We sell spraying equipment to farm contractors who work small, hilly plots that tractors cannot enter. We want our own battery-powered multirotor drone that sprays crops from a tank on board.

1. Carry 16 litres (16 kg) of liquid. Spray up to 2 L/min, measured, over a swath of at least 3 m.
2. Weigh about 20 kg with its battery and an empty tank, so that two people can lift it.
3. Give full thrust of at least 1.6 times the loaded weight. Hover full on about 5 kW, and stay up for 8 minutes with a full tank.
4. Use the battery our customers already own: 52 V, 19 Ah, 6.1 kg, 126 x 205 x 148 mm. Its 300 A connector is recessed in the base, 87.5 mm ahead of the middle. Switch, fuse and protection are inside.
5. Pack by hand, without tools, into 1.1 x 0.8 x 0.6 m (height last) for a pickup bed.
6. Stand on a 15 degree slope. Only the feet may come within 40 mm of the ground. Survive a landing on two feet at three times the loaded weight.
7. Fill from either side with the battery in place.
8. Work outdoors up to 40 °C in dust and pesticide mist, and stand rinsing with a low-pressure hose.
9. Follow the crop's height, detect obstacles ahead, fix position and heading by satellite, and give the pilot a forward view.
10. We plan 3,000 machines a year, at a factory cost of 1,700 euros or less without the battery.
11. We are a plastics and light-metal shop. We have no composite lay-up and no qualified aluminium welders.

---

**What the brief fixes**

At 20 kg empty the machine flies at 36 kg. My parts estimate comes to 22.6 kg, so I size for 38.6 kg, or 379 N. Each of four rotors then hovers at 95 N.

**1. Four large rotors**

- The rotors are 914 mm across. Ideal hover power is 95^1.5 / √(2 × 1.225 × 0.656) = 730 W each. At an assumed 56 % overall efficiency that is 1.3 kW each, or 5.2 kW in all.
- Rotors of 762 mm need a fifth more power and miss 5 kW even at 36 kg.
- Six smaller rotors could survive a motor failure, but they need half as many motors, controllers and folds again. The cost aim rules them out.
- The motors stand 800 mm from the centre, 1,131 mm apart, which leaves 217 mm between blade tips.

**2. Liquid low and across the machine**

- An upright 16 litre tank on a 200 x 200 mm base is 400 mm high. On the body's roof, at 375 mm, it would reach 775 mm and break the packing height.
- The tank therefore lies under the body, 626 mm wide, with its liquid centred 12 mm ahead of the machine's middle. A filler in each wing stands clear of the battery.
- Its V floor leads to a keel 50 mm above the ground. The outlet leaves the keel's rear face, so nothing hangs lower.

**3. Arms that fold sideways**

- Folding down fails: 463 mm of arm lies beyond the fold, and the arm's axis is only 350 mm high.
- The front arms swing back 143° and the rear arms forward 127°. These add up to 270°, so the folded arms lie parallel, 68 mm apart, and the rear arm snaps into a TPU clip on the front one.
- The fold carries 170 N × 0.42 m = 71 N·m. Two cast halves butt together on an 8 mm shoulder screw. A tongue of the inner half lies along the outer half, and a threaded ring with a 5° cone closes over it and takes up wear. A sprung ball keeps the ring from backing off.
- The tongue is 7 mm thick at its root. A wall of 4.8 mm would see an estimated 140 MPa there, against a yield of 160. The extra metal lies outside and tapers off short of the ring; it gives at least a third more section modulus, for 140 / 1.33 = 105 MPa.

**4. Tubes and roots without composites or welds**

- The arms are 36 x 1.5 mm 6061-T6 tube. Where the tube leaves its root, 170 N × 601 mm / 1,346 mm³ = 76 MPa. The 33 mm bore also holds the cables' 32 mm coils.
- Each root is a casting with four posts, in two rows 50 mm apart. The 108 N·m there becomes about 1.1 kN on each outer post, screwed to both roof and floor. No plastic clamp carries the arm.

**5. A closed body over a load-bearing carrier**

- Open plates with spacers need little tooling but let mist reach the electronics. Two glass-filled nylon shells close on a bead of sealant, with a hatch under a canopy.
- The battery stands on a separate ribbed carrier in a well behind the nose, and drops on to a floating connector. Lifting it out isolates everything.

**6. Splayed, bolted legs**

- The legs are 25 x 1.5 mm tube. On two feet at three times the weight, each takes 568 N. With a 98 mm lever and a 614 mm³ section, that is 91 MPa at the knee. If the foot lands on its toe, the lever is 146 mm and the stress 135 MPa.
- Two rails tie the legs and carry the tank. With 90 N at mid-span, a rail sees about 20 MPa.

**7. Motor and propeller**

- Hovering full takes about 3.3 N·m at 3,200 rpm, against 3.3 rated. Full thrust takes an estimated 5.9 N·m at 4,300 rpm, against 6 peak. Drive is direct, and two 6001 bearings carry the shaft.
- Moulded glass-nylon blades suit the shop and the cost aim. A blade of about 0.11 kg centred 0.19 m out pulls roughly 4.2 kN. That gives about 20 MPa across its eye, an estimated 50 MPa at the flank of its bush, and 42 MPa in the 8 mm screw, which is in double shear.
- The blades swing on their screws, so they fold back along the arm.

**8. Spray, wiring and sensing**

- Two spinning-disc atomisers hang under the rear motors, 1.16 m apart, on soft silicone roots that give way when struck.
- Liquid runs from the sump through cock, strainer and flow meter to two pumps, then in 8 mm hoses inside the rear arms.
- Each arm carries two 12 AWG leads and a signal lead. Open coils on both sides of the fold give out length as it turns. Foam plugs hold the loom beyond them.
- Arm feeds have no fuses, because a blown one would drop the machine. Pump, atomiser and avionics feeds are fused.
- Speed controllers are potted in finned cases on the arms.
- One radar looks ahead and one looks down ahead of the tank. The camera looks over the nose, and two satellite antennas stand on the roof.

**Making, at 3,000 a year**

- Injection moulded PA6-GF30: frame halves, carrier, handles, feet, controller cradles, lock rings, skid loops and blades. They need draft and even walls; most cross holes are drilled in jigs.
- Other mouldings: ASA canopy, acetal discs, TPU clips, PA6 liners, HDPE necks and PP caps. Neck, cap and lock-ring threads are cut on the lathe, which avoids unscrewing moulds.
- Die-cast A380: arm roots, hinge halves, controller cases, motor mounts and their caps, bells, hub plates and hub caps. Only seats, mating faces, holes and threads are machined.
- 6061 tube: arms sawn and drilled; legs and stems bent and rail ends pressed flat while soft, then aged.
- Turned: 6061 motor bases, spacers and blade bushes; hardened and ground stainless shafts.
- 5052 sheet: pump plate laser cut and folded, deck laser cut.
- HDPE tank: rotationally moulded, then routed and drilled.
- Rubber and foam: foot sleeves and stem roots compression moulded; seals, gaskets, loom plugs and thermal pads die cut.
- FR4 boards: etched and soldered; the power board is varnished and the controller boards are potted.
- Bought: stators, magnets, bearings, pumps, atomiser motors, avionics, sensors, connectors, hoses and fasteners.

**Assembly and service**

1. Fit connector and pumps to the carrier, then the legs, tank, rails and feet.
2. Fit radars, power board and deck to the lower frame.
3. Build each arm with its loom, controller and motor. Set it in the lower frame and screw it from below.
4. Lay the sealant, close the upper frame, and bolt the airframe to the legs.
5. Plug in the body's leads through the hatch and close the canopy.
6. Fit propellers, then the battery.

In service the hatch opens with four screws, and the strainer bowl unscrews to the rear.

**Check against the brief**

1. Tank: met by estimate, 17 litres to the brim. Flow: each pump gives 5 L/min; atomiser output and swath are to be tested.
2. Mass: missed, at about 22.6 kg. There is a handle for each of two people. All parts but the battery, 16.5 kg together, must lose 2.6 kg between them; what they can't lose is a question for the buyer.
3. Thrust: 4 × 170 / 379 = 1.8, or 1.65 at the same speed in air at 40 °C, to be tested on a stand. Power: missed slightly, at 5.2 kW for the rotors; at 36 kg it would be 4.7, to be measured, since the efficiency is assumed. Endurance: 105 A for 8 minutes uses 14 of 19 Ah, to be tested.
4. Battery: met; its 126 x 205 mm enter a 132 x 209 mm well, the socket sits 87.5 mm ahead of the well's middle, and the 258 A peak is within the connector's 300 A.
5. Packing: met, at about 0.96 x 0.68 x 0.48 m against 1.1 x 0.8 x 0.6; rings and clips work by hand.
6. Slope: met; with the centre of mass no higher than 350 mm and feet 179 mm out, it tips at 27°, or at about 22° if the 8 kg in a half-full tank has run 150 mm to the low side. Clearance: met, 50 mm. Landing: not shown; only the legs are calculated. Nylon feet, leg sleeves and carrier must follow, then a drop test.
7. Filling: met; a filler stands 215 mm out on each side, and the battery reaches only 63 mm.
8. Heat, dust, pesticide mist and rinsing: to be tested, once motor and controller temperatures at 40 °C are worked out.
9. Sensing: provided; accuracy is to be tested.
10. Cost: not costed; the parts list must be priced against 1,700 euros. Aluminium tube, moulded blades, four rotors and castings with little machining serve it.
11. Shop limits: met, with no composite lay-up and no metal welds.

Weak spots, all still open:

- The fold's tongue root and the arm root each see an estimated 105 MPa against a yield of 160. Both need a fatigue sum, then load tests.
- Motor torque has almost no reserve in a full hover. At 36 kg it would fall to 3.1 N·m; if the weight stays, the motor must grow.
- Blade flutter is untested, and the 50 MPa at the bush must be checked against fatigue and creep of damp nylon at 40 °C. A blade could fly off, so propellers must first run beyond 4,300 rpm in a closed cell.
- Losing one rotor loses the machine. The flight controller must therefore leave the factory set to refuse a start without a fence, a setting the model doesn't have yet. The pilot sets the fence far enough inside ground cleared of people that the machine also falls there. The buyer must be asked whether this will do, or whether to pay for more rotors.
- The rail grooves leave a small puddle in each tank wing, whose floor must rise to the groove's ridge.

Next to do:

1. Lighten the machine by 2.6 kg. Which parts can give it up has to be worked out, and the model below doesn't have it yet.
2. Load-test fold and arm root.
3. Spin-test the blades.

All three and the open points above hold up release, the first because it changes moulds and dies.

design.py (build123d, millimetres) builds the pieces and their assembly, and ends with product, the parts list, where each made piece names the folder of its shop programs. Its other words: bodies: what moves as one, the first standing still; joins: how the copies of a body hold; joints: a tree, each at 0 in the pose drawn; stops: copies that meet at the end of a range; followers: pushed along until they touch; cables: drawn only; order: each copy with the way it comes from, and how far; show: about six seconds of the product at work; bends: pressed aside as the other moves; carries: the load of its use; yearly: how many are made in a year; spec: the ratings, loads, sizes and flows of such a product; drives: what moves each axis; tools: tool points with their payload; balances: it walks, flies, swims or balances. Part 1 of 4:

FILE: design.py
"""Four-rotor crop-spraying drone with a 16 litre tank and folding arms. The nose points to -y."""

import functools
import math
from bisect import bisect
from itertools import accumulate

from build123d import *


# Layout. Radii run from the middle of the machine along an arm; an arm's heights count from its axis.
ARM_Z, MOTOR_R = 350, 800
ARMS = {"rear left": 45, "rear right": 135, "front right": 225, "front left": 315}
ROTOR_POSE = {"rear left": 5, "rear right": 0, "front right": 40, "front left": 115}
TUBE_D, TUBE_WALL, ROOT_R, TIP_R = 36, 1.5, 134, 832
SLIT = 0.3  # each half of a clamp stops this short of the tube's axis
DRAFT, LEAST_DRAFT, CAST_DRAFT = 1, 0.55, 2
CLEAR = {3: 3.4, 4: 4.5, 5: 5.5, 6: 6.6}

VOLTS, ARM_AMPS, ARM_PEAK, PLUG_AMPS, ROTOR_THRUST = 52, 31, 63, 1.2, 170  # rated

# Frame
FRAME_H, WALL, FRAME_DRAFT, FRAME_EDGE = 25, 2.5, 2, 5
SOCKET_R, SOCKET_HALF, WAIST, NOSE_Y, NOSE_HALF, CHEEK = 208, 40, 112, -305, 58, (68, -205)
RIB, RIB_DEEP, BOSS_D, BEAD, SEAM_SCREWS = 2, 4, 10.5, 2 * SLIT, [(40, -293), (102, -40), (35, 164)]  # the bead of sealant fills the seam
SLEEVE_D, SLEEVE_ENDS, SLEEVE_RIBS, ROOT_PIN_R, PEG_D = 40.4, (132, 199), (172, 184), 167, 6  # the cast root of an arm
POSTS, POST_HALF, POST_D, POST_WEB, POST_TAP, COLLAR = (142, 192), 25, 9.8, 8, (11.5, 14), (13.7, 9.6)  # its posts stand in collars of both frame halves
WELL, WELL_Y = (132, 209), 47.5
SPRUE_D, FRAME_SPRUE, CARRIER_SPRUE = 6, (0, -60.6), (0, -25)  # bosses that the sprues stand on
HATCH = [(48, -88, 12), (48, -180, 100), (34, -262, 12)]
HOSE_SLOT, HOSE_SLOT_AT, CABLE_HOLE, BREATHER_AT = (14, 44), (94, 5), 8, (25, -222)
SLOT_HOLES, INLET_HOLES = {"hose": (0, 8), "pump": (13, 4), "sensor": (-13, 3)}, {"plus": (9, 7), "minus": (-9, 7), "data": (0, 3)}  # in the grommets: place and diameter
AERIAL_R, AERIAL_SEAT_D, AERIAL_SEAT_Z, AERIAL_D, AERIAL_H = 167, 38, 42, 30, 84
WHIP_AT, WHIP_D, WHIP_H, WHIP_STUD = (102, -76), 4, 100, 6  # the radio's aerials
RADAR, RADAR_Z, RADAR_SCREW = (150, 58, 58), -15, (30, 4)
POWER_Y, POWER_BOARD, POWER_HOLES, POWER_Z, POWER_RESTS, POWER_T = -152, (96, 100), (42, 44), -15, [(20, 26), (20, -22)], 2
MAIN_SOCKET_Y, ARM_SOCKET_X, ARM_SOCKET_Y = 38, 33, {"rear": 20, "front": -8}  # on the power board
POWER_PLUGS, POWER_PLUG_Y = {"left pump": 30, "left atomiser": 19, "avionics": 8, "command": -7, "right atomiser": -18, "right pump": -29}, -39
PIN_L, POLE_STEP, LEAD_HOLE = 3.5, {"arm": 12, "main": 18}, {"battery": 6.5, "arm": 3.75, "phase": 3}
DECK, DECK_Y, DECK_Z, DECK_T, DECK_HOLES = (100, 72), -246, -9, 1.5, (44, 30)
INLET_Y, DOCK_Y, DOCK, DOCK_SCREW = -80, -40, (36, 12), 24  # the main leads' slot in the floor, and the battery's connector on the carrier
SENSORS = {"Height radar": (-270, 20, (12, -289)), "Camera": (-294, 11, (0, -294))}  # under and on top of the nose: y, half the screw spacing, and the cable's hole

# Canopy: rows of x (forward), y0, y1, z0, z1, fullness, parting
CANOPY = [(68, -46, 46, -36, 36, 3, 0), (104, -54, 54, -43, 43, 3, 0), (150, -55, 55, -41, 41, 2.8, 0), (210, -50, 50, -30, 30, 2.6, 0), (278, -36, 36, -14, 14, 2.4, 0)]
CANOPY_ENDS, CANOPY_WALL = (22, 26), 2
BRIM, BRIM_SCREWS = [(63, -61, 8), (63, -175, 200), (48, -286, 8)], [(55, -69), (41, -278)]
BRIM_HOLE = 3.8  # wide, since canopy and frame shrink differently
SEAL_T, SEAL_GAP, SEAL_INSET = 4, 2.4, (4, 9)  # soft closed-cell EPDM, 14 to 30 kPa to ASTM D1056; its edges lie this far inside the brim's

# Handles: side outlines as y, height, corner radius
HANDLE_X, HANDLE_W, HANDLE_BOLTS, HANDLE_TAB = 78, 22, (48, -186), 6
HANDLE_BACK = [(38, 0, 0), (26, 70, 18), (-42, 76, 40), (-176, 0, 0)]
HANDLE_ARCH = [(14, 0, 0), (6, 48, 10), (-36, 52, 25), (-128, 0, 0)]

# Legs and feet
LEG_XY, LEG_D, LEG_WALL, LEG_KNEE_Z, LEG_BEND_R, LEG_LEAN, LEG_HEADING = 130, 25, 1.5, 232, 75, 24, 60
LEG_BORE, LEG_SLEEVE_D, LEG_FLATS, LEG_SOCKET_H, LEG_BOLT_Z = 25.1, 31, 31.6, 30, (308, 282)
FOOT_D, FOOT_L, FOOT_PEG_D, FOOT_COLLAR, FOOT_SOCKET, FOOT_BOLT = 22, 118, 15, 23, (16, 46), 33
RAIL_D, RAIL_WALL, RAIL_Z, RAIL_FLAT = 20, 1.5, 134, 30

# Carrier of battery and tank
CARRIER_Z, CARRIER_H, CARRIER_WALL, CARRIER_EDGE, CARRIER_SLEEVE = 272, 24, 2, 18, 19
CARRIER_WINDOWS = [(224, 40, 0, -92), (36, 166, 94, 29), (36, 166, -94, 29)]
CARRIER_TIES = [(34, 1.7, 130, -82), (1.7, 16, 86, -63)]  # ribs that join the windows' rims to the outer wall and to each other
LEAD_NOTCH, LEAD_NOTCH_DEEP = (40, 12), 14
TANK_SCREWS, PLATE_SCREW = (130, 55), (92, 132)
BATTERY, STRAP, STRAP_Y = (126, 205, 148), (25, 1.2), (0, 90)

# Tank: rows of x, y0, y1, z0; the other side is the same
TANK_MID, TANK_TOP, TANK_FLOOR, TANK_WALL = 205, 247, 60, 2.5
TANK_ROWS = [(0, -176, 140, 50), (45, -173, 140, 64), (88, -160, 134, 90), (132, -119, 119, 124), (185, -112, 112, 142), (245, -104, 104, 151), (315, -78, 78, 164)]
TANK_CROWN, TANK_FULL, TANK_END, TANK_L = 254, (4, 3.6), 42, 626
NECK_X, NECK_D, NECK_H, NECK_BORE, NECK_PITCH = 215, 90, 28, 64, 3
NECK_FLANGE, NECK_HOLE, NECK_THREAD, CAP_GROOVE, GASKET_SEAT = (100, 3), 88, 17, 5, 86
CAP_SKIRT, CAP_WALL, GASKET, GASKET_T, GASKET_GAP = 22, 2.5, (71, 86.4), 3, 2.4
KEEL_W, KEEL_Y, KEEL_Z = 50, (-90, 128), 50  # the sump; it ends behind in the outlet's face
OUTLET_Z, GAUGE_Y, TANK_PORT, PORT_SEAL, RIVET_NUT_D, LIQUID_AT = 73, -92, 26, (21, 26, 2), 7, (0, -12, 180)

# Pumps, behind the tank
PLATE_T, PLATE_Y, PLATE_HALF, PLATE_LOW, PLATE_TAB = 2, 152, 104, 150, (24, 122)
PUMP_X, PUMP_Z, PUMP_SCREWS, METER_Z, METER_SCREW = 62, 186, (31, 22), 200, 16

# Folding joint: its z runs out along the arm from the butt face, its x along the pivot
FOLD_R, PIVOT_Y, PIVOT_D, KNUCKLE_R, LUG_FLOOR = 380, 33, 8, 11.5, 21
LUG_GAP, LUG_IN, LUG_T, PIVOT_BUSH = 8, 17, 8, (10, 8)  # the outer half's lugs start at the gap and carry the bushes; the inner half's lie outside them
FOLD = {"front": 143, "rear": 127}
HINGE_IN, HINGE_OUT, HINGE_END, HINGE_WAY, HINGE_BORE, HINGE_PINS = 42, 68, 4, 30, 36.2, (-24, 20)
TUBE_PIN, PIN_SEAT = (5, 6), 22.5  # a grooved pin on each side ends flush with the tube's bore
LINER_BORE, LINER_D, LINER_FLANGE, LINER_L = 25, 35, 1.5, 12  # its flange leaves room in the hinge for the gate's stub
TONGUE_L, TONGUE_R, TONGUE_SIDE, TONGUE_BLEND = 46, (23, 30), (9, 13), 15  # a half shell; its edges lie this far behind the axis at root and tip, and flare into the barrel
CONE_R, CONE, TAKE_UP = 25.7, 5, 3  # the ring can screw on this much further before it meets the tongue's tip
LOCK_D, LOCK_PITCH, LOCK_LIFT, RING_D, RING_CONE, RING_NUT, RING_RIBS = 42, 2, 13, 70, 12, 10, 12
DETENT_Z, DETENT_PAD, DETENT_BALL, DETENT_FLUTE, DETENT_DEEP, PLUNGER = 37.5, 25, 3, 3.4, 0.45, (4, 4, 4.6, 1)  # a sprung ball clicks into a flute under each rib; body and collar of its plunger

LANE_R, LANES = 8, {"hose": (0, 8), "atomiser": (90, 4), "signal": (155, 3), "minus": (215, 4.5), "plus": (275, 4.5)}  # through the hinge: angle from the pivot's side, and diameter
COIL_TURNS, COIL_D, COIL_CLEAR = 2.5, 32, 34  # the loom's open coil on each side of the hinge
PLUG_D, PLUG_T, PLUG_R, TUBE_PORT = 34, 6, (136, 598), 14  # foam plugs that seal the tubes and grip the loom beyond its coils

# Speed controller
ESC_R, ESC, ESC_WALL, ESC_FINS, ESC_FIN_H, ESC_EARS = 678, (112, 58, 38), 2, 8, 8, (40, 33)
ESC_BOARD, BOARD_T, ESC_HOLES, ESC_BOARD_Z, ESC_FEED_R, POTTING_Z = (100, 50), 1.6, (46, 21), 33, 638, 25.5
ESC_PAD, ESC_PAD_X = (37, 48, 3), 23.5  # behind the transistors and shunts
ESC_SUPPLY, ESC_PHASES, ESC_TAILS = ((-41, 5), (-41, -5)), ((13, 0), (24.5, 0), (36, 0)), {"signal": (-34, 5.6), "lamp": (-34, -4.6)}
PHASE_Z, PHASE_STEP, PHASE_HOLE, ESC_DRAFT = 28.5, 7.5, 5, 1.2
CONNECTORS = {"phase": (25, 10, 8, 12), "arm": (24, 11, 12, 9), "main": (36, 14, 14, 12)}  # length, width, height of the socket and of its plug

# Motor mount and motor
MOUNT, MOUNT_W, MOUNT_BOLTS, MOUNT_PEG_X = (-50, 38), 60, ((-39, 28), 24.5), -41
COLUMN_D, COLUMN_Z, POD, POD_Z, POD_SCREW, HOSE_R = 54, 46, (68, 34), -28, 25, 742
BASE_D, BASE_PCD, STATOR_Z, STATOR, STATOR_BORE = 48, 38, 61, (96, 20), 34
STATOR_PLAY, STATOR_PIN, STATOR_PIN_R = 0.06, (3, 12), 20.5  # bonded with play, so that it leaves the upper bearing's seat alone; the pin takes the torque
BEARING, BEARING_Z, SHAFT_HEAD = (12, 28, 8), (46, 74), (16, 3)  # 6001
BELL_D, RING_Z, YOKE_BORE, BELL_TOP, HUB_Z, HUB_SCREW = 105, (57, 86), 101, 91, 98, 10

# Propeller: rows of x from the pivot, y and z of the trailing and the leading edge, greatest thickness and that of the edges, camber
HUB_T, HUB_GAP, HUB_BLOCK, HUB_END, BLADE_PIVOT, BLADE_FOLD = 5, 15, (32, 40), 12.5, 35, 90
HUB_CROWN, HUB_SEAT = 6, 2  # the cap's dome, and the height of its screws' seats
SLIP_T, FRICTION_WASHER = 0.5, (8.2, 14, 1.25)  # over each blade; the rubber washer is squeezed to 1
ROOT_T, ROOT_W, ROOT_L, ROOT_WEB, ROOT_RIM = 12, 38, 16, 5.2, 3.8  # a blade pulls 4.2 kN at 4,300 rpm
BUSH_D, BUSH_BORE, BUSH_GROOVE = 16, 8.1, (14, 3)  # moulded into the root
BLADE = [(ROOT_L, -ROOT_W / 2, ROOT_W / 2, 0, 0, (ROOT_T, ROOT_T), 0), (40, -22, 19.5, -0.5, 1.5, (6.2, 6.2), 0), (68, -30, 22, -6, 7, (6.2, 3), 0.7), (108, -46, 28, -8, 9, (6.2, 1), 1.2),
         (166, -44, 28, -4, 10.5, (5.6, 1), 1.1), (255, -34, 22, 3.5, 12.1, (4.8, 1), 0.8), (345, -24, 14, 10.4, 14.7, (3.8, 1), 0.5), (403, -17, 5, 15, 17, (2.6, 1), 0.3),
         (422, -15, -3, 17, 17.9, (2, 1), 0.2)]  # coned so that its pull balances its lift

# Under the motors
STEM_ROOT_L, STEM_SEAT, STEM_D, STEM_WALL, STEM_KNEE, STEM_LEAN, STEM_LOW = 66, 30, 25, 1.5, -122, 10, 58
ATOMISER, DISC_D, FOOT_PLATE = (32, 68), 40, (64, 4)
LIMITER = (6, 3.4, 0.8)  # steel sleeves in the stem root's flange: diameter, length, rim
LOOP, LOOP_BAR, LOOP_RUNG, LOOP_FLARE = (42, 28, 62), 3.5, 34, (16, 24)
CLIP_R, CLIP_W, CLIP_WALL, CLIP_JAW, CLIP_MOUTH = 742, 14, 4, 7, 31

sin, cos, tan = (lambda a, f=f: f(math.radians(a)) for f in (math.sin, math.cos, math.tan))
X, Y, Z = Vector(1, 0, 0), Vector(0, 1, 0), Vector(0, 0, 1)
CUT, KEEP = Mode.SUBTRACT, Mode.INTERSECT
LEVEL, FLIP = Pos(0, 0, ARM_Z), Rot(180, 0, 0)
TUBE_R = TUBE_D / 2
BLADE_Z = HUB_Z + HUB_T + HUB_GAP / 2
CLIP_REACH = 2 * (FOLD_R - PIVOT_Y) * sin(45) * sin(FOLD["front"] - 135)  # between two folded arms
KNEE = Vector(LEG_XY, LEG_XY, LEG_KNEE_Z)
LEG_WAY = Vector(sin(LEG_LEAN) * cos(LEG_HEADING), sin(LEG_LEAN) * sin(LEG_HEADING), -cos(LEG_LEAN))
LEG_OUT = Y.cross(-LEG_WAY).normalized()  # square to the leg and to its foot
FOOT_SLANT = math.degrees(math.asin(LEG_WAY.Y))


def on_leg(z):
    return KNEE + LEG_WAY * ((z - KNEE.Z) / LEG_WAY.Z)


def on_arm(angle, r, across=0):
    return r * cos(angle) - across * sin(angle), r * sin(angle) + across * cos(angle)


def corners(x, y):
    return [(x, y), (-x, y), (-x, -y), (x, -y)]


def both_sides(points):
    return [*points, *((-p[0], *p[1:]) for p in reversed(points))]


def poles(kind, place=Location()):
    """Plus and minus of a connector."""
    return [tuple((place * Pos(s * POLE_STEP[kind] / 2, 0)).position)[:2] for s in (1, -1)]


def towards(at, way):
    """A place whose z points along way."""
    return Plane(Vector(at), z_dir=way).location


FOOT_AT = on_leg(FOOT_D / 2)
RAIL_AT = on_leg(RAIL_Z) - LEG_OUT * (LEG_D / 2 + RAIL_WALL)
ROOT_GATE = POST_HALF + POST_D / 2 + 0.1
ROOT_POSTS = [(r, s * POST_HALF) for r in POSTS for s in (1, -1)]
ROOT_BOLTS = [on_arm(a, *at) for a in ARMS.values() for at in ROOT_POSTS]
SEAM_BOLTS = both_sides(SEAM_SCREWS)
GRIP_BOLTS = [(s * HANDLE_X, y) for s in (1, -1) for y in HANDLE_BOLTS]
AERIALS = [on_arm(ARMS[arm], AERIAL_R) for arm in ("front left", "front right")]
POWER_POSTS = [(x, POWER_Y + y) for x, y in corners(*POWER_HOLES)]
DECK_POSTS = [(x, DECK_Y + y) for x, y in corners(*DECK_HOLES)]
MAIN_SOCKET = Pos(0, MAIN_SOCKET_Y)
ARM_SOCKETS = {f"{end} {side}": Pos(s * ARM_SOCKET_X, y) * Rot(0, 0, -90 * s) for end, y in ARM_SOCKET_Y.items() for side, s in (("left", 1), ("right", -1))}
CLAMP_BOLTS = [(x, s * MOUNT_BOLTS[1]) for x in MOUNT_BOLTS[0] for s in (1, -1)]
BASE_SCREWS = corners(*on_arm(45, BASE_PCD / 2))
HUB_SCREWS = corners(HUB_SCREW, HUB_SCREW)
PUMP_HOLES = [(s * PUMP_X + x, PUMP_Z + z) for s in (1, -1) for x, z in corners(*PUMP_SCREWS)]
METER_HOLES = [(0, METER_Z + s * METER_SCREW) for s in (1, -1)]
NOSE_FACE = Pos(0, NOSE_Y, -SLIT) * Rot(90 + FRAME_DRAFT, 0, 0) * Pos(0, RADAR_Z, 0)  # z looks forward
OUTLET_FACE = Pos(0, KEEL_Y[1] - (RAIL_Z - OUTLET_Z) * tan(DRAFT), OUTLET_Z) * Rot(-90 - DRAFT, 0, 0) * Rot(0, 0, 180)  # z looks back, y up
PHASE_FACE = Pos(ESC[0] / 2 - (PHASE_Z - SLIT) * tan(ESC_DRAFT), 0, PHASE_Z) * Rot(0, 90 - ESC_DRAFT, 0) * Rot(0, 0, 90)  # z looks at the motor, y up
PHASE_PINS = [(k * PHASE_STEP, 0) for k in (-1, 0, 1)]
RADAR_HOLES = [(s * RADAR_SCREW[0], RADAR_SCREW[1]) for s in (1, -1)]


# Sketches


def outline(points, inset=0):
    """A polygon; a third number rounds that corner."""
    if sum(a[0] * b[1] - a[1] * b[0] for a, b in zip(points, [*points[1:], points[0]])) < 0:
        points = points[::-1]
    with BuildSketch() as sketch:
        Polygon(*(p[:2] for p in points), align=None)
        for x, y, *r in points:
            if r and r[0]:
                fillet(sketch.vertices().sort_by_distance((x, y, 0))[0], r[0])
        if inset:
            offset(amount=-inset, kind=Kind.INTERSECTION)
    return sketch.sketch


def pad(length, width, r, x=0, y=0):
    with BuildSketch() as sketch:
        with Locations((x, y)):
            RectangleRounded(length, width, r) if r else Rectangle(length, width)
    return sketch.sketch


def discs(d, places=((0, 0),)):
    with BuildSketch() as sketch:
        with Locations(*places):
            Circle(d / 2)
    return sketch.sketch


def hexagon(across_flats):
    with BuildSketch() as sketch:
        RegularPolygon(across_flats / 2, 6, major_radius=False)
    return sketch.sketch


# Features: each acts on the part that is being built


def rise(sketch, z0, z1, draft=0, mode=Mode.ADD, edge=0):
    """Extrudes from height z0 to z1, up or down, narrowing by the draft; edge rounds the far end."""
    with BuildPart() as feature:
        extrude(sketch, abs(z1 - z0), dir=Z, taper=draft)
        if edge:
            fillet(feature.faces().sort_by(Axis.Z)[-1].edges(), edge)
    add(Pos(0, 0, z0) * (feature.part if z1 > z0 else feature.part.mirror(Plane.XY)), mode=mode)


def spin(profile, mode=Mode.ADD, arc=360):
    """Revolves an outline of radius and height about z."""
    with BuildPart() as feature:
        revolve(Plane.XZ * outline(profile), Axis.Z, arc)
    add(feature.part, mode=mode)


def rod(at, way, d, length, mode=Mode.ADD):
    add(Solid.make_cylinder(d / 2, length, Plane(Vector(at), z_dir=way)), mode=mode)


def cross_hole(middle, way, d, length):
    rod(Vector(middle) - way * length / 2, way, d, length, CUT)


def lead_in(at, way, d, size=0.5):
    """Chamfers the mouth of a hole that runs from at along way."""
    add(Solid.make_cone(d / 2 + size, d / 2, size, Plane(Vector(at), z_dir=way)), mode=CUT)


def drilled_hole(d, depth):
    """Along z, with the drill's point."""
    with BuildPart(mode=Mode.PRIVATE) as room:
        spin([(0, 0), (d / 2, 0), (d / 2, depth), (0, depth + 0.3 * d)])
    return room.part


def across(sketch, plane, width, mode=Mode.ADD):
    """Extrudes a sketch evenly to both sides of a plane."""
    with BuildPart() as feature:
        extrude(plane.offset(-width / 2) * sketch, width, dir=plane.z_dir)
    add(feature.part, mode=mode)


# Lofted bodies


def section(x, y0, y1, z0, z1, n, mid, slope, side):
    """The outline across x: y0 to y1 wide at height mid, z0 to z1 high, as full as n (above, below)."""
    y, half, edges = (y0 + y1) / 2, (y1 - y0) / 2, []
    for high, power in zip((z1 - mid, z0 - mid), n):
        lean = min(slope * abs(high), 0.6 * half)
        turns = [k * math.pi / 400 for k in range(401)]
        lift = [abs(math.sin(t)) ** (2 / power) if 0 < k < 400 else 0 for k, t in enumerate(turns)]
        fine = [Vector(x, y + (half - lean * r) * math.copysign(abs(math.cos(t)) ** (2 / power), math.cos(t)), mid + high * r) for t, r in zip(turns, lift)]
        run = [0, *accumulate((b - a).length for a, b in zip(fine, fine[1:]))]
        spots = [(bisect(run, s := run[-1] * k / 12) - 1, s) for k in range(1, 12)]
        points = [fine[0], *(fine[i] + (fine[i + 1] - fine[i]) * ((s - run[i]) / (run[i + 1] - run[i])) for i, s in spots), fine[-1]]
        ways = [Vector(0, -lean, way * high).normalized() * (run[-1] / 12) for way in (1, -1)]
        edges.append(Edge.make_spline(points, ways, parameters=list(range(13)), scale=False))
    return Wire([edges[side < 0], Edge.make_line((x, y0, mid), (x, y1, mid))] if side else edges)


def domed(row, depth):
    """Rows that close an end over depth."""
    x, y0, y1, z0, z1, n, mid = row
    y = (y0 + y1) / 2
    return [(x + depth * (1 - math.sqrt(1 - f * f)), y + (y0 - y) * f, y + (y1 - y) * f, mid + (z0 - mid) * f, mid + (z1 - mid) * f, n, mid)
            for f in (0.12, 0.2, 0.3, 0.4, 0.5, 0.6, 0.7, 0.8, 0.87, 0.93, 0.97, 0.99, 1)]


def even(rows, count=None):
    """Rows at even steps, on curves that pass through the given ones and never overshoot them."""
    flat = [(*r[:5], *(r[5] if isinstance(r[5], tuple) else (r[5], r[5])), r[6]) for r in rows]
    steps = [math.hypot(b[0] - a[0], max(abs(v - u) for u, v in zip(a[1:5], b[1:5]))) for a, b in zip(flat, flat[1:])]
    rates = [[(v - u) / h for u, v in zip(a, b)] for a, b, h in zip(flat, flat[1:], steps)]
    slopes = [rates[0], *([2 * p * q / (p + q) if p * q > 0 else 0 for p, q in zip(a, b)] for a, b in zip(rates, rates[1:])), rates[-1]]
    out, count = [], count or min(max(round(sum(steps) / 12), 20), 60)
    for i in range(count):
        s, k = i * sum(steps) / (count - 1), 0
        while k < len(steps) - 1 and s > steps[k]:
            s, k = s - steps[k], k + 1
        t, h = s / steps[k], steps[k]
        r = [(1 + 2 * t) * (1 - t) ** 2 * a + t * (1 - t) ** 2 * h * p + t * t * (3 - 2 * t) * b + t * t * (t - 1) * h * q for a, b, p, q in zip(flat[k], flat[k + 1], slopes[k], slopes[k + 1])]
        out.append((*r[:5], (r[5], r[6]), r[7]))
    return out


def inset_rows(rows, wall):
    """The rows of the room that a ball of radius wall leaves as it rolls along the outside."""
    fine, x0, x1, out = even(rows, 1200), rows[0][0], rows[-1][0], []
    for row in even(rows):
        x = row[0] + wall * (x0 + x1 - 2 * row[0]) / (x1 - x0)
        near = [(r, math.sqrt(wall**2 - (r[0] - x) ** 2)) for r in fine if abs(r[0] - x) < wall]
        out.append((x, *(s * min(s * r[i] - deep for r, deep in near) for i, s in ((1, -1), (2, 1), (3, -1), (4, 1))), *row[5:]))
    return out


def hull(rows, start, end, wall=0.0, side=0, draft=1.5):
    """A smooth solid along x with domes of depth start and end; with wall, the room inside it; with side 1, the half above the parting."""
    rows = [*domed(rows[0], start), *rows[1:-1], *domed(rows[-1], -end)[::-1]]
    rows = inset_rows(rows, wall) if wall else even(rows)
    rows = [(*r[:6], r[6] - side * bool(wall)) for r in rows]
    near = [(rows[max(k - 1, 0)], rows[min(k + 1, len(rows) - 1)]) for k in range(len(rows))]
    steep = [min(math.hypot(1, max(abs(b[1] - a[1]), abs(b[2] - a[2])) / (b[0] - a[0])), 4) for a, b in near]
    return Solid.make_loft([section(*r, tan(draft) * s, side) for r, s in zip(rows, steep)])


# Body


def frame_plan(inset=0):
    front, rear = ARMS["front left"], ARMS["rear left"]
    waist_y = WAIST - SOCKET_HALF / sin(45)
    return outline(both_sides([
        (NOSE_HALF, NOSE_Y, 18), (*CHEEK, 40), (*on_arm(front, SOCKET_R, -SOCKET_HALF), 12), (*on_arm(front, SOCKET_R, SOCKET_HALF), 12),
        (WAIST, -waist_y, 50), (WAIST, waist_y, 50), (*on_arm(rear, SOCKET_R, -SOCKET_HALF), 12), (*on_arm(rear, SOCKET_R, SOCKET_HALF), 12)]), inset)


def well_plan(grow=0):
    return pad(WELL[0] + 2 * grow, WELL[1] + 2 * grow, 8 + grow, 0, WELL_Y)


@functools.cache
def frame_shell():
    """What both halves of the frame share, rim down: skin, battery well, collars for the arms' roots, and bosses that meet across the seam."""
    roof, (collar, seat) = FRAME_H - WALL, COLLAR
    with BuildPart() as part:
        rise(frame_plan(), SLIT, FRAME_H, FRAME_DRAFT, edge=FRAME_EDGE)
        rise(frame_plan(WALL), SLIT, roof, FRAME_DRAFT, CUT, edge=FRAME_EDGE - WALL)
        rise(well_plan(WALL + 0.4), roof + 0.5, SLIT, DRAFT)
        rise(well_plan(0.4), FRAME_H, 0, DRAFT, CUT)
        with BuildPart() as ribs:
            with PolarLocations(0, len(ARMS), 45):
                for r in SLEEVE_RIBS:
                    rise(pad(RIB, 2 * POST_HALF, 0, r), roof + 1, roof - RIB_DEEP + 0.5, DRAFT)
                for s in (1, -1):
                    rise(pad(SOCKET_R - POSTS[0], RIB, 0, (SOCKET_R + POSTS[0]) / 2, s * POST_HALF), roof + 1, roof - RIB_DEEP, DRAFT)
                    for r in POSTS:
                        rise(pad(RIB, SOCKET_HALF - POST_HALF, 0, r, s * (SOCKET_HALF + POST_HALF) / 2), roof + 1, roof - RIB_DEEP, DRAFT)
                rod((SLEEVE_ENDS[0], 0, 0), X, SLEEVE_D + 0.2, SLEEVE_ENDS[1] - SLEEVE_ENDS[0], CUT)
            for y in (-30, 30):
                for s in (1, -1):
                    rise(pad(WAIST - WELL[0] / 2 - 2, RIB, 0, s * (WAIST + WELL[0] / 2) / 2, y + HOSE_SLOT_AT[1]), roof + 1, roof - 6, DRAFT)
            rise(frame_plan(WALL / 2), SLIT, roof + 1, FRAME_DRAFT, KEEP, edge=FRAME_EDGE - WALL / 2)
        rise(discs(collar, ROOT_BOLTS), roof + 0.5, roof - RIB_DEEP, DRAFT)
        rise(discs(seat, ROOT_BOLTS), roof - RIB_DEEP, roof, FRAME_DRAFT, CUT)
        rise(discs(CLEAR[5], ROOT_BOLTS), roof, FRAME_H, mode=CUT)
        rise(discs(SPRUE_D, [FRAME_SPRUE]), roof + 0.5, SLIT, 0.6)
        rise(discs(BOSS_D, SEAM_BOLTS + GRIP_BOLTS), roof + 0.5, 0, 0.6)
        rise(discs(CLEAR[5] + 0.5, GRIP_BOLTS), 0, FRAME_H, LEAST_DRAFT, CUT)
        with PolarLocations(0, len(ARMS), 45):
            rod((SLEEVE_ENDS[1], 0, 0), X, TUBE_D + 2 * BEAD, SOCKET_R - SLEEVE_ENDS[1] + 4, CUT)
    return part.part


def sensor_holes(piece, z0, z1):
    y, half, cable_at = SENSORS[piece]
    rise(discs(CLEAR[3], both_sides([(half, y)])), z0, z1, mode=CUT)
    rise(discs(CABLE_HOLE, [cable_at]), z0, z1, mode=CUT)


@functools.cache
def make_upper_frame():
    roof = FRAME_H - WALL
    with BuildPart() as part:
        add(frame_shell())
        rise(discs(CLEAR[5] + 0.5, SEAM_BOLTS), 0, FRAME_H, LEAST_DRAFT, CUT)
        sensor_holes("Camera", roof, FRAME_H)
        rise(outline(both_sides(HATCH)), FRAME_H, roof - 1, DRAFT, CUT)
        rise(discs(AERIAL_SEAT_D, AERIALS), FRAME_H, AERIAL_SEAT_Z, 3)
        rise(discs(AERIAL_SEAT_D - 2 * WALL + 1.6, AERIALS), roof - 15, AERIAL_SEAT_Z - WALL, 3, CUT)
        rise(discs(10.4, AERIALS), roof, AERIAL_SEAT_Z, mode=CUT)
        rise(discs(WHIP_STUD + 0.4, both_sides([WHIP_AT])), roof, FRAME_H, mode=CUT)
        rise(discs(8, both_sides(BRIM_SCREWS)), roof + 0.5, FRAME_H - 9, DRAFT)  # bosses for the canopy's inserts
        rise(discs(4, both_sides(BRIM_SCREWS)), FRAME_H, FRAME_H - 7, mode=CUT)
    return part.part


def leg_sleeve(z0, z1):
    """Round, with a flat on each side for the cross bolt."""
    rise(discs(LEG_SLEEVE_D), z0, z1, LEAST_DRAFT)
    rise(pad(LEG_FLATS, 11, 1), z0, z1, LEAST_DRAFT)


@functools.cache
def make_lower_frame(drilled=True):
    floor, mouth = WALL - FRAME_H, -FRAME_H - LEG_SOCKET_H
    with BuildPart() as part:
        add(frame_shell().mirror(Plane.XY))
        with Locations(*corners(LEG_XY, LEG_XY)):
            leg_sleeve(-FRAME_H, mouth)
            rise(discs(LEG_BORE + 0.6), mouth, -FRAME_H, LEAST_DRAFT, CUT)
        rise(discs(4.3, SEAM_BOLTS), 0, -FRAME_H, LEAST_DRAFT, CUT)  # pilots for the thread-forming screws
        for posts, z in ((POWER_POSTS, POWER_Z), (DECK_POSTS, DECK_Z)):
            rise(discs(8.2, posts), floor - 0.5, z, DRAFT)
            rise(discs(4, posts), z, z - 7.5, mode=CUT)
        rise(discs(3.9, DECK_POSTS), DECK_Z - 7.5, floor, DRAFT, CUT)
        rise(discs(3.5, [(x, POWER_Y + y) for x, y in both_sides(POWER_RESTS)]), floor - 0.5, POWER_Z, DRAFT)  # they take the push on the plugs
        rise(discs(CABLE_HOLE, [BREATHER_AT]), floor, -FRAME_H, mode=CUT)
        for s in (1, -1):
            rise(pad(*HOSE_SLOT, 6.5, s * HOSE_SLOT_AT[0], HOSE_SLOT_AT[1]), floor, -FRAME_H, mode=CUT)
        rise(pad(*HOSE_SLOT[::-1], 6.5, 0, INLET_Y), floor, -FRAME_H, mode=CUT)
        sensor_holes("Height radar", floor, -FRAME_H)
        if drilled:
            for x, y in corners(LEG_XY, LEG_XY):
                cross_hole((x, y, LEG_BOLT_Z[0] - ARM_Z), X, CLEAR[5], LEG_SLEEVE_D + 4)
            with Locations(NOSE_FACE):
                rise(discs(CLEAR[4], RADAR_HOLES), 1, -WALL - 1, mode=CUT)
                rise(discs(CABLE_HOLE, [(0, RADAR_SCREW[1])]), 1, -WALL - 1, mode=CUT)
    return part.part


@functools.cache
def canopy_hull(wall=0.0):
    with BuildPart() as form:
        add(Pos(0, 0, 0.5) * hull(CANOPY, *CANOPY_ENDS, wall, side=1).rotate(Axis.Z, -90))
        rise(pad(200, 400, 0, 0, -CANOPY[0][0] - wall - 200.3), -1, 60, DRAFT, KEEP)
    return form.part


@functools.cache
def make_canopy():
    with BuildPart() as part:
        add(canopy_hull())
        rise(outline(both_sides(BRIM)), 0, CANOPY_WALL, 3)
        add(canopy_hull(CANOPY_WALL), mode=CUT)
        rise(discs(7, both_sides(BRIM_SCREWS)), 0, -SEAL_GAP, 3)  # stops that set the seal's squeeze
        rise(discs(BRIM_HOLE, both_sides(BRIM_SCREWS)), -SEAL_GAP, CANOPY_WALL, mode=CUT)
    return part.part


def seal_outlines():
    """A narrow band inside the screws and close to the dome, where the brim is stiff."""
    (x0, y0, _), (x1, y1, _), (x2, y2, _) = BRIM

    def edge(inset):
        mitre = inset * tan(22.5)
        return both_sides([(x0 - 22 - mitre, y0 - inset, 5), (x0 - inset, y0 - 24 - mitre, 5), (x1 - inset, y1, 200),
                           (x2 + 3 - inset, y2 + 24 + mitre, 5), (x2 - 20 - mitre, y2 + inset, 5)])

    return [edge(inset) for inset in SEAL_INSET]


@functools.cache
def make_canopy_seal():
    outer, inner = seal_outlines()
    with BuildPart() as part:
        rise(outline(outer), 0, SEAL_T)
        rise(outline(inner), 0, SEAL_T, mode=CUT)
    return part.part


def handle_form(inset):
    """The handle's back as a solid, running on below its feet."""
    (y0, _, _), (y1, z1, _), (y2, z2, _), (y3, _, _) = HANDLE_BACK
    below = 20
    back = [(y0 + (y0 - y1) * below / z1, -below), *HANDLE_BACK[1:3], (y3 + (y3 - y2) * below / z2, -below)]
    with BuildPart() as form:
        across(outline(back, inset), Plane.YZ, 2 * HANDLE_W)
        rise(pad(HANDLE_W - 2 * inset, 600, 0), -2, z2 + 5, DRAFT, KEEP)
        fillet([e for e in form.edges() if e.center().Z > 0 and abs(e.center().X) > 1], 6 - inset)
    return form.part


def handle_arch():
    return outline([(HANDLE_ARCH[0][0], -5), *HANDLE_ARCH, (HANDLE_ARCH[-1][0], -5)])


@functools.cache
def make_handle():
    with BuildPart() as part:
        add(handle_form(0))
        for y, length, back in zip(HANDLE_BOLTS, (24, 30), (4, -7)):
            rise(pad(HANDLE_W - 6, length, 5, 0, y - back), 0, HANDLE_TAB, 3)
        add(handle_form(WALL), mode=CUT)
        with BuildPart() as ribs:
            for y in (-110, -75, -40, -10):
                rise(pad(HANDLE_W, 2.2, 0, 0, y), 76, 25, LEAST_DRAFT)
            add(handle_form(WALL / 2), mode=KEEP)
        across(handle_arch(), Plane.YZ, 2 * HANDLE_W, CUT)
        split(bisect_by=Plane.XY)
        rise(discs(CLEAR[5], [(0, y) for y in HANDLE_BOLTS]), 0, HANDLE_TAB, mode=CUT)
    return part.part


LEAD_NOTCH_Y = CARRIER_WINDOWS[0][3] + (CARRIER_WINDOWS[0][1] + CARRIER_WALL) / 2


def carrier_plan(inset=0):
    side = 2 * (LEG_XY + CARRIER_EDGE - inset)
    return pad(side, side, CARRIER_EDGE - inset)


def lead_notch():
    """The main leads' way through the front window's rim. It is open above, so that the rim runs on under them and carries the battery."""
    rise(pad(*LEAD_NOTCH, 4, 0, LEAD_NOTCH_Y), 0, -LEAD_NOTCH_DEEP, 4, CUT, edge=2.5)


@functools.cache
def make_carrier(drilled=True):
    """Ties the legs together; the battery stands on it and the tank lies under it."""
    wall, low = CARRIER_WALL, -CARRIER_H
    with BuildPart() as part:
        rise(carrier_plan(), low, 0, DRAFT, edge=1.5)
        rise(carrier_plan(wall), low, -wall, DRAFT, CUT)
        for y in (-25, 25, 65):  # ribs under the battery
            rise(pad(2 * (LEG_XY + CARRIER_EDGE) - wall - 1, 1.7, 0, 0, y), -1, low + 8, LEAST_DRAFT)
        for length, width, x, y in CARRIER_WINDOWS:
            rise(pad(length + 2 * wall, width + 2 * wall, 8 + wall, x, y), -1, low, DRAFT)
            rise(pad(length, width, 8, x, y), 0, low, DRAFT, CUT)
        for length, width, x, y in CARRIER_TIES:
            for s in (1, -1):
                rise(pad(length, width, 0, s * x, y), -1, low, LEAST_DRAFT)
        with Locations(*corners(LEG_XY, LEG_XY)):
            leg_sleeve(0, CARRIER_SLEEVE)
            rise(discs(LEG_SLEEVE_D + 2), -1, low, LEAST_DRAFT)
            rise(discs(LEG_BORE + 0.85), low, CARRIER_SLEEVE, LEAST_DRAFT, CUT)
        rise(discs(SPRUE_D, [CARRIER_SPRUE]), -1, low, 0.6)
        rise(discs(BOSS_D, corners(*TANK_SCREWS)), -1, low, 0.6)
        rise(discs(CLEAR[5] + 0.5, corners(*TANK_SCREWS)), low, 0, LEAST_DRAFT, CUT)
        rise(discs(10, both_sides([PLATE_SCREW])), -1, -12, DRAFT)
        rise(discs(5, both_sides([PLATE_SCREW])), 0, -10, mode=CUT)
        for x, y in both_sides([(BATTERY[0] / 2 + STRAP[1] / 2, y) for y in STRAP_Y]):
            rise(pad(4, STRAP[0] + 3, 1.5, x, y), 0, -wall, mode=CUT)
        rise(pad(DOCK[0] + 0.6, DOCK[1] + 0.6, 3, 0, DOCK_Y), 0, -wall, mode=CUT)
        rise(discs(CLEAR[3], both_sides([(DOCK_SCREW, DOCK_Y)])), 0, -wall, mode=CUT)
        lead_notch()
        for y in (*STRAP_Y, 45):  # slots that cool the battery
            with Locations((0, y)), GridLocations(16, 0, 7, 1):
                rise(pad(7, 24, 3), 0, -wall, mode=CUT)
        if drilled:
            for x, y in corners(LEG_XY, LEG_XY):
                cross_hole((x, y, LEG_BOLT_Z[1] - CARRIER_Z), X, CLEAR[5], LEG_SLEEVE_D + 4)
    return part.part


# Landing gear


def bent_tube(points, radius, d, wall):
    with BuildPart() as part:
        with BuildLine() as path:
            FilletPolyline(*points, radius=radius)
        with BuildSketch(Plane(points[0], z_dir=points[1] - points[0])):
            Circle(d / 2)
            Circle(d / 2 - wall, mode=CUT)
        sweep(path=path.line)
    return part.part


LEG_PATH = [Vector(LEG_XY, LEG_XY, ARM_Z - FRAME_H), KNEE, FOOT_AT - LEG_WAY * FOOT_SOCKET[0]]
LEG_HOLES = [*((Vector(LEG_XY, LEG_XY, z), X, CLEAR[5]) for z in LEG_BOLT_Z), (on_leg(RAIL_Z), LEG_OUT, CLEAR[6]), (FOOT_AT - LEG_WAY * FOOT_BOLT, LEG_OUT, CLEAR[5])]


@functools.cache
def make_leg():
    """Rear left and front right."""
    with BuildPart() as part:
        add(bent_tube(LEG_PATH, LEG_BEND_R, LEG_D, LEG_WALL))
        for at, way, d in LEG_HOLES:
            cross_hole(at, way, d, LEG_D + 4)
    return part.part


@functools.cache
def make_mirrored_leg():
    with BuildPart() as part:
        add(mirror(make_leg(), Plane.YZ, mode=Mode.PRIVATE))
    return part.part


def foot_socket():
    floor, mouth = FOOT_SOCKET
    with BuildPart() as room:
        rise(pad(20.8, 13, 5.5, 0.2), floor, -15, LEAST_DRAFT)
        across(pad(13.2, 60, 6.5, 0, 23.5), Plane((0, 0, 0), x_dir=Y, z_dir=(cos(FOOT_SLANT), 0, -sin(FOOT_SLANT))), 60, KEEP)
        rise(discs(LEG_BORE + 0.6), mouth, floor, LEAST_DRAFT)
        spin([(0, -5), (6, -5, 3), (LEG_D / 2 - 2, floor), (0, floor)])
    return room.part


@functools.cache
def make_foot(drilled=True):
    """A tee: the socket points along z, the bar lies slanted in the xz plane."""
    (floor, mouth), r, peg, tip = FOOT_SOCKET, LEG_SLEEVE_D / 2, FOOT_PEG_D / 2, FOOT_L / 2 - 4
    with BuildPart() as part:
        spin([(0, -8), (7, -8, 4), (r, floor - 4, 10), (r, mouth), (0, mouth)])
        with Locations(Rot(0, 90 + FOOT_SLANT, 0)):
            half = [(peg, FOOT_COLLAR), (peg, tip - 2), (peg - 1, tip), (0, tip)]
            spin([*((x, -z) for x, z in half[::-1]), (peg + 1.5, -FOOT_COLLAR + 0.3), (peg + 1.5, FOOT_COLLAR - 0.3), *half])
        add(foot_socket(), mode=CUT)
        with Locations(Rot(0, FOOT_SLANT, 0) * Rot(90, 0, 0)):  # pockets that core the bar
            for x, length, width in both_sides([(17.5, 8, 10), (30, 12, 8), (45.5, 14, 8)]):
                rise(pad(length, width, 2.5, x), peg + 3, -4, DRAFT, CUT)
        if drilled:
            cross_hole((0, 0, FOOT_BOLT), Y, CLEAR[5], LEG_SLEEVE_D + 4)
    return part.part


@functools.cache
def make_foot_sleeve():
    length, r, peg = FOOT_L / 2 - FOOT_COLLAR, FOOT_D / 2, FOOT_PEG_D / 2 - 0.2
    with BuildPart() as part:
        spin([(peg + 0.6, 0), (r, 0), (r, length, 7), (0, length), (0, length - 4), (peg, length - 4, 1), (peg, 1)])
    return part.part


RAIL_L, RAIL_DRAIN = round(2 * RAIL_AT.Y + RAIL_FLAT), 3


@functools.cache
def make_rail():
    """A tube along z with both ends pressed flat; the tank lies on two of them."""
    wide, blend = math.pi * (RAIL_D - RAIL_WALL) / 2 + RAIL_WALL, 1.2 * RAIL_D
    flat = RAIL_L / 2 - RAIL_FLAT

    def squeezed(z, thick, width):
        return Pos(0, 0, z) * pad(thick, width, thick / 2 - 0.05)

    with BuildPart() as part:
        rise(discs(RAIL_D), 0, flat - blend)
        rise(discs(RAIL_D - 2 * RAIL_WALL), 0, flat - blend, mode=CUT)
        loft([squeezed(flat - blend, RAIL_D, RAIL_D), squeezed(flat, 2 * RAIL_WALL, wide)], ruled=True)
        loft([squeezed(flat - blend, RAIL_D - 2 * RAIL_WALL, RAIL_D - 2 * RAIL_WALL), squeezed(flat - 0.3, 0.2, wide - 2 * RAIL_WALL)], ruled=True, mode=CUT)
        rise(pad(2 * RAIL_WALL, wide, RAIL_WALL - 0.05), flat, RAIL_L / 2)
        cross_hole((0, 0, RAIL_AT.Y), X, CLEAR[6], RAIL_D)
        mirror(about=Plane.XY)
        cross_hole((0, 0, 0), X, RAIL_DRAIN, RAIL_D + 2)
    return part.part


# Tank


@functools.cache
def tank_form(wall=0.0):
    """The tank's outside, or with wall the room in it."""
    half = [(x, y0, y1, z0, TANK_CROWN, TANK_FULL, TANK_MID) for x, y0, y1, z0 in TANK_ROWS]
    rows = [(-r[0], *r[1:]) for r in half[:0:-1]] + half
    r, top = RAIL_D / 2 + wall, TANK_TOP - wall
    with BuildPart() as form:
        add(hull(rows, TANK_END, TANK_END, wall))
        rise(pad(TANK_L - 2 * wall + 4.6, 400, 0), TANK_FLOOR + wall, top, DRAFT, KEEP)
        rise(pad(KEEL_W - 2 * wall, KEEL_Y[1] - KEEL_Y[0] - 2 * wall, 6 - wall, 0, sum(KEEL_Y) / 2), RAIL_Z, KEEL_Z + wall, DRAFT, edge=5 - wall)
        for s in (1, -1):
            apex = RAIL_AT.Z + r / sin(40)
            across(outline([(s * RAIL_AT.X - 60 * tan(40), apex - 60), (s * RAIL_AT.X + 60 * tan(40), apex - 60), (s * RAIL_AT.X, apex, r)]), Plane.XZ, 400, CUT)
    return form.part


TANK_HOLES = [*((x, y, NECK_HOLE) for x, y in both_sides([(NECK_X, 0)])), (0, GAUGE_Y, TANK_PORT), *((x, y, RIVET_NUT_D) for x, y in corners(*TANK_SCREWS))]


@functools.cache
def make_tank():
    with BuildPart() as part:
        add(tank_form())
        add(tank_form(TANK_WALL), mode=CUT)
        for x, y, d in TANK_HOLES:
            rise(discs(d, [(x, y)]), TANK_TOP + 1, TANK_TOP - 8, mode=CUT)
        with Locations(OUTLET_FACE):
            rise(discs(TANK_PORT), 1, -8, mode=CUT)
    return part.part


@functools.cache
def make_filler_neck(machined=True):
    """Spin-welded into the tank's top."""
    (flange, t), r, spigot, bore = NECK_FLANGE, NECK_D / 2, NECK_HOLE / 2, NECK_D / 2 - 4
    barrel = [(r - 2, t), (r - 2, NECK_H - NECK_THREAD), (r, NECK_H - NECK_THREAD), (r, NECK_H - 2), (r - 2, NECK_H)] if machined else [(r + 0.7, t), (r + 0.3, NECK_H)]
    with BuildPart() as part:
        spin([(bore, -TANK_WALL), (spigot - 0.2, -TANK_WALL), (spigot, 0), (flange / 2, 0), (flange / 2, t), *barrel, (NECK_BORE / 2, NECK_H), (NECK_BORE / 2, NECK_H - t), (bore - 0.4, NECK_H - t)])
    return part.part


@functools.cache
def make_tank_cap(machined=True):
    r = NECK_D / 2
    with BuildPart() as part:
        rise(discs(NECK_D + 2 * CAP_WALL + 0.6), -CAP_SKIRT, CAP_WALL, DRAFT, edge=3)
        with PolarLocations(r + CAP_WALL + 0.5, 16):
            rise(pad(6, 3.6, 1.2), -CAP_SKIRT, -1, DRAFT)
        rise(discs(GASKET_SEAT + 0.4), -CAP_SKIRT, 0, LEAST_DRAFT, CUT)
        if machined:
            rise(discs(NECK_D), -CAP_SKIRT, -GASKET_GAP, mode=CUT)
        rise(discs(12), 0, CAP_WALL, mode=CUT)
    return part.part


@functools.cache
def make_cap_gasket():
    with BuildPart() as part:
        rise(discs(GASKET[1]), 0, GASKET_T)
        rise(discs(GASKET[0]), 0, GASKET_T, mode=CUT)
    return part.part


PLATE_TOP = CARRIER_Z - 6
PLATE_WINDOWS = [(38, 70, s * PUMP_X, PUMP_Z + 14) for s in (1, -1)]


def plate_outline(top):
    """The pump plate seen from behind, its two tabs reaching up to top."""
    inner = PLATE_HALF - PLATE_TAB[0]
    return both_sides([(PLATE_HALF, PLATE_LOW, 8), (PLATE_HALF, top), (inner, top), (inner, PLATE_TOP - 14, 6)])


@functools.cache
def make_pump_plate():
    t, width, end = PLATE_T, *PLATE_TAB
    with BuildPart() as part:
        across(outline(plate_outline(PLATE_TOP)), Plane.XZ.offset(-PLATE_Y - t / 2), t)
        tab = [(PLATE_Y, PLATE_TOP), (PLATE_Y + t, PLATE_TOP), (PLATE_Y + t, CARRIER_Z + t, 2 * t), (end, CARRIER_Z + t), (end, CARRIER_Z), (PLATE_Y, CARRIER_Z, t)]
        for s in (1, -1):
            across(outline(tab), Plane.YZ.offset(s * (PLATE_HALF - width / 2)), width)
        rise(discs(CLEAR[4], both_sides([PLATE_SCREW])), CARRIER_Z, CARRIER_Z + t, mode=CUT)
        across(discs(CLEAR[4], PUMP_HOLES + METER_HOLES), Plane.XZ.offset(-PLATE_Y), 10, CUT)
        for length, height, x, z in PLATE_WINDOWS:
            across(pad(length, height, 8, x, z), Plane.XZ.offset(-PLATE_Y), 10, CUT)
    return part.part


# Electronics


def board(size, thick, holes, leads, r=3):
    with BuildPart() as part:
        rise(pad(*size, r), 0, thick)
        rise(discs(3.2, corners(*holes)), 0, thick, mode=CUT)
        for lead, places in leads.items():
            rise(discs(LEAD_HOLE[lead], places), 0, thick, mode=CUT)
    return part.part


@functools.cache
def make_power_board():
    return board(POWER_BOARD, POWER_T, POWER_HOLES, {"battery": poles("main", MAIN_SOCKET), "arm": [at for place in ARM_SOCKETS.values() for at in poles("arm", place)]})


@functools.cache
def make_controller_board():
    return board(ESC_BOARD, BOARD_T, ESC_HOLES, {"arm": ESC_SUPPLY, "phase": ESC_PHASES})


@functools.cache
def make_thermal_pad():
    with BuildPart() as part:
        rise(pad(*ESC_PAD[:2], 3), 0, ESC_PAD[2])
    return part.part


@functools.cache
def make_deck():
    with BuildPart() as part:
        rise(pad(*DECK, 6), 0, DECK_T)
        rise(discs(CLEAR[3], corners(*DECK_HOLES)), 0, DECK_T, mode=CUT)
    return part.part


# Arms

INNER_TUBE, OUTER_TUBE = (ROOT_R, FOLD_R - HINGE_END - LINER_FLANGE), (FOLD_R + HINGE_END + LINER_FLANGE, TIP_R)
INNER_HOLES = [(r, way * s, TUBE_PIN[0]) for r, way in ((ROOT_PIN_R, Y), (FOLD_R + HINGE_PINS[0], Z)) for s in (1, -1)]  # radius, side, diameter
OUTER_HOLES = [*((FOLD_R + HINGE_PINS[1], Z * s, TUBE_PIN[0]) for s in (1, -1)), (ESC_FEED_R, Z, TUBE_PORT), (HOSE_R, -Z, TUBE_PORT), (MOTOR_R + MOUNT_PEG_X, -Z, PEG_D), (MOTOR_R, -Z, 10)]


def arm_tube(ends, holes):
    with BuildPart() as part:
        rod((ends[0], 0, 0), X, TUBE_D, ends[1] - ends[0])
        rod((ends[0], 0, 0), X, TUBE_D - 2 * TUBE_WALL, ends[1] - ends[0], CUT)
        for r, side, d in holes:
            rod((r, 0, 0), side, d, TUBE_D, CUT)
    return part.part


@functools.cache
def make_inner_tube():
    return arm_tube(INNER_TUBE, INNER_HOLES)

@functools.cache
def make_outer_tube():
    return arm_tube(OUTER_TUBE, OUTER_HOLES)


def root_core():
    """The slide that forms the sleeve's bore and the lip on which the tube stops."""
    x0, x1 = SLEEVE_ENDS
    return [(0, x0 - 1), (HINGE_WAY / 2 + 0.5, x0 - 1), (HINGE_WAY / 2 + 0.7, ROOT_R + 0.4), (16.9, ROOT_R + 0.4), (17.8, x1), (0, x1)]


@functools.cache
def make_arm_root(machined=True):
    """A sleeve for the inner tube. Its four posts pass the arm's moment into roof and floor of the frame as a pull and a push."""
    (x0, x1), top, (thread, hole) = SLEEVE_ENDS, FRAME_H - WALL, POST_TAP
    with BuildPart() as part:
        rod((x0 - 1, 0, 0), X, SLEEVE_D, x1 - x0 + 2)
        rise(pad(x1 - x0, 60, 0, (x0 + x1) / 2), 0, top, DRAFT, KEEP)
        rise(discs(POST_D, ROOT_POSTS), 0, top, 0.8, edge=0.6)
        for r in POSTS:
            rise(pad(POST_WEB, 2 * POST_HALF, 0, r), 0, top - RIB_DEEP - 2.5, 1.5)
        rise(pad(11, 2 * PIN_SEAT, 0, ROOT_PIN_R), 0, 5, DRAFT)
        rise(pad(6, 3, 0, POSTS[1], ROOT_GATE - 1.5), 0, 3, DRAFT)  # a flat, from which the gate is trimmed
        rise(discs(3.9, ROOT_POSTS), top, top - hole + 1, 2.2, CUT)
        if machined:
            with Locations(*(Pos(x, y, top) * FLIP for x, y in ROOT_POSTS)):
                add([drilled_hole(4.2, hole), Solid.make_cylinder(2.5, thread)], mode=CUT)
        mirror(about=Plane.XY)
        with Locations(Plane.YZ):
            spin(root_core(), CUT)
            if machined:
                spin([(0, ROOT_R), (HINGE_BORE / 2, ROOT_R), (HINGE_BORE / 2, x1 - 0.8), (HINGE_BORE / 2 + 0.8, x1), (0, x1)], CUT)
        if machined:
            cross_hole((ROOT_PIN_R, 0, 0), Y, TUBE_PIN[0], 50)
    return part.part


def lanes(end):
    return [lane for lane in LANES if end == "rear" or lane not in ("hose", "atomiser")]


def plug_holes(end):
    return [(on_arm(LANES[lane][0] + 360 * COIL_TURNS, LANE_R), LANES[lane][1]) for lane in lanes(end)]


def loom_plug(end):
    with BuildPart() as part:
        rise(discs(PLUG_D), -PLUG_T / 2, PLUG_T / 2)
        for at, d in plug_holes(end):
            rise(discs(d, [at]), -PLUG_T / 2, PLUG_T / 2, mode=CUT)
    return part.part


@functools.cache
def make_loom_plug():
    return loom_plug("rear")


@functools.cache
def make_front_loom_plug():
    return loom_plug("front")


@functools.cache
def make_way_liner():
    """Keeps the loom off the metal at the fold; its flange is trapped between hinge and tube, and z = 0 is the butt face."""
    bore, nose, flange, back = LINER_BORE / 2, HINGE_WAY / 2 - 0.1, LINER_D / 2, HINGE_END + LINER_FLANGE
    with BuildPart() as part:
        spin([(bore, 0.3, 2), (nose - 0.1, 0.3), (nose, HINGE_END), (flange, HINGE_END), (flange, back), (nose, back), (nose - 0.2, LINER_L), (bore + 0.3, LINER_L, 1.5)])
    return part.part


def cast_slab(side, x0, x1):
    """A side outline, cast between x0 and x1 with draft from the butt face."""
    with BuildPart() as slab:
        for z in (40, -40):
            rise(pad(abs(x1 - x0), 120, 0, (x0 + x1) / 2), 0, z, 1.2)
        across(side, Plane.YZ, 60, KEEP)
    return slab.part


def hinge_lug(cheek, back, web, reach):
    """An eye from the cheek, which meets the other half's lug and has a lead-in, to its back; a thinner web runs to the barrel at z = reach."""
    r, way = KNUCKLE_R, math.copysign(1, reach)
    with BuildPart() as lug:
        add(cast_slab(discs(2 * r, [(PIVOT_Y, 0)]), cheek, back))
        add(cast_slab(outline([(6, 0), (PIVOT_Y, 0), on_pivot(r, 30 * way), (19, reach - way, 4), (8, reach)]), cheek, cheek + math.copysign(web, back - cheek)))
        with Locations(Plane((cheek, PIVOT_Y, 0), x_dir=-Y * way * (back - cheek), z_dir=X * (back - cheek))):
            spin([(r - 1.7, 0), (r + 1, 0), (r + 1, 2.7)], CUT, 180)
    return lug.part


def on_pivot(r, angle):
    """y and z of a point r from the pivot; 0 is straight away from the tube, 90 is along the arm."""
    return PIVOT_Y + r * cos(angle), r * sin(angle)


def cone_radius(z):
    """Of the cone on which ring and tongue meet."""
    return CONE_R + (TONGUE_L - z) * tan(CONE)


def gate_pad(r):
    """A flat on the barrel, from which the gate is trimmed."""
    rise(pad(6, 2, 0, 0, 0.9 - r), 0, 2.6, DRAFT)


def pin_flats(z):
    rise(pad(2 * (PIN_SEAT + abs(z) * tan(0.8)), 13, 0, 0, 1), 0, z + math.copysign(5, z), 0.8)


def pin_holes(z):
    for s in (1, -1):
        rod((s * (TUBE_R - 1), 0, z), X * s, TUBE_PIN[0], 8, CUT)


def pivot_bore(d, half):
    cross_hole((0, PIVOT_Y, 0), X, d, 60)
    for s in (1, -1):
        lead_in((s * half, PIVOT_Y, 0), -X * s, d)


@functools.cache
def make_inner_hinge(machined=True):
    (r_in, r_out), tip, stop = TONGUE_R, TONGUE_L - TAKE_UP, -FOLD["front"]
    with BuildPart() as part:
        spin([(0, 0), (22.5, 0), (21.5, -HINGE_IN, 1.5), (0, -HINGE_IN)])
        with BuildPart() as tongue:
            with Locations(Rot(0, 0, 180)):
                spin([(20, 0), (r_in, 0), (r_in + tip * tan(0.8), tip), *((cone_radius(z), z) for z in (tip, tip - RING_CONE)), (r_out, 0), (20, -22)], arc=180)
            flare = [(-1, -22), (0, 0), (-TONGUE_SIDE[0], TONGUE_SIDE[0], TONGUE_BLEND)]
            across(outline([(-40, -22), *flare, (-TONGUE_SIDE[1], TONGUE_L), (-40, TONGUE_L)]), Plane.YZ, 80, KEEP)
            rise(pad(2 * r_in + 0.8, 13, 1), HINGE_PINS[1], 0, 0.8, CUT)  # room for the outer half's pin flats
        gate_pad(r_out)
        pin_flats(HINGE_PINS[0])
        for s in (1, -1):
            add(hinge_lug(s * (LUG_IN - 0.5), s * (LUG_IN + LUG_T + 0.5), 6, -32))
            rise(pad(6, 5, 0, s * (LUG_IN - 1.5), 15), 0, -30, 1.2)
        with BuildPart() as rest:  # the outer half's tooth lands here when folded
            rise(pad(7, 60, 0), 0, -14, CAST_DRAFT)
            across(outline([(19, 0), (on_pivot(11, stop)[0], 0), on_pivot(11, stop), on_pivot(17, stop)]), Plane.YZ, 10, KEEP)
        spin([(0, 0), (HINGE_WAY / 2, 0), (HINGE_WAY / 2 + 0.3, -HINGE_END - 0.4), (16.8, -HINGE_END - 0.4), (17.6, -HINGE_IN), (0, -HINGE_IN)], CUT)
        if machined:
            spin([(0, -HINGE_END), (HINGE_BORE / 2, -HINGE_END), (HINGE_BORE / 2, 0.6 - HINGE_IN), (HINGE_BORE / 2 + 0.6, -HINGE_IN), (0, -HINGE_IN)], CUT)
            for x, y in both_sides([(LUG_IN - 4, LUG_FLOOR + 15), (LUG_IN + LUG_T + 4, LUG_FLOOR + 15)]):
                rise(pad(8, 30, 0, x, y), -HINGE_IN, 15, mode=CUT)
            pivot_bore(PIVOT_D, LUG_IN + LUG_T)
            pin_holes(HINGE_PINS[0])
    return part.part
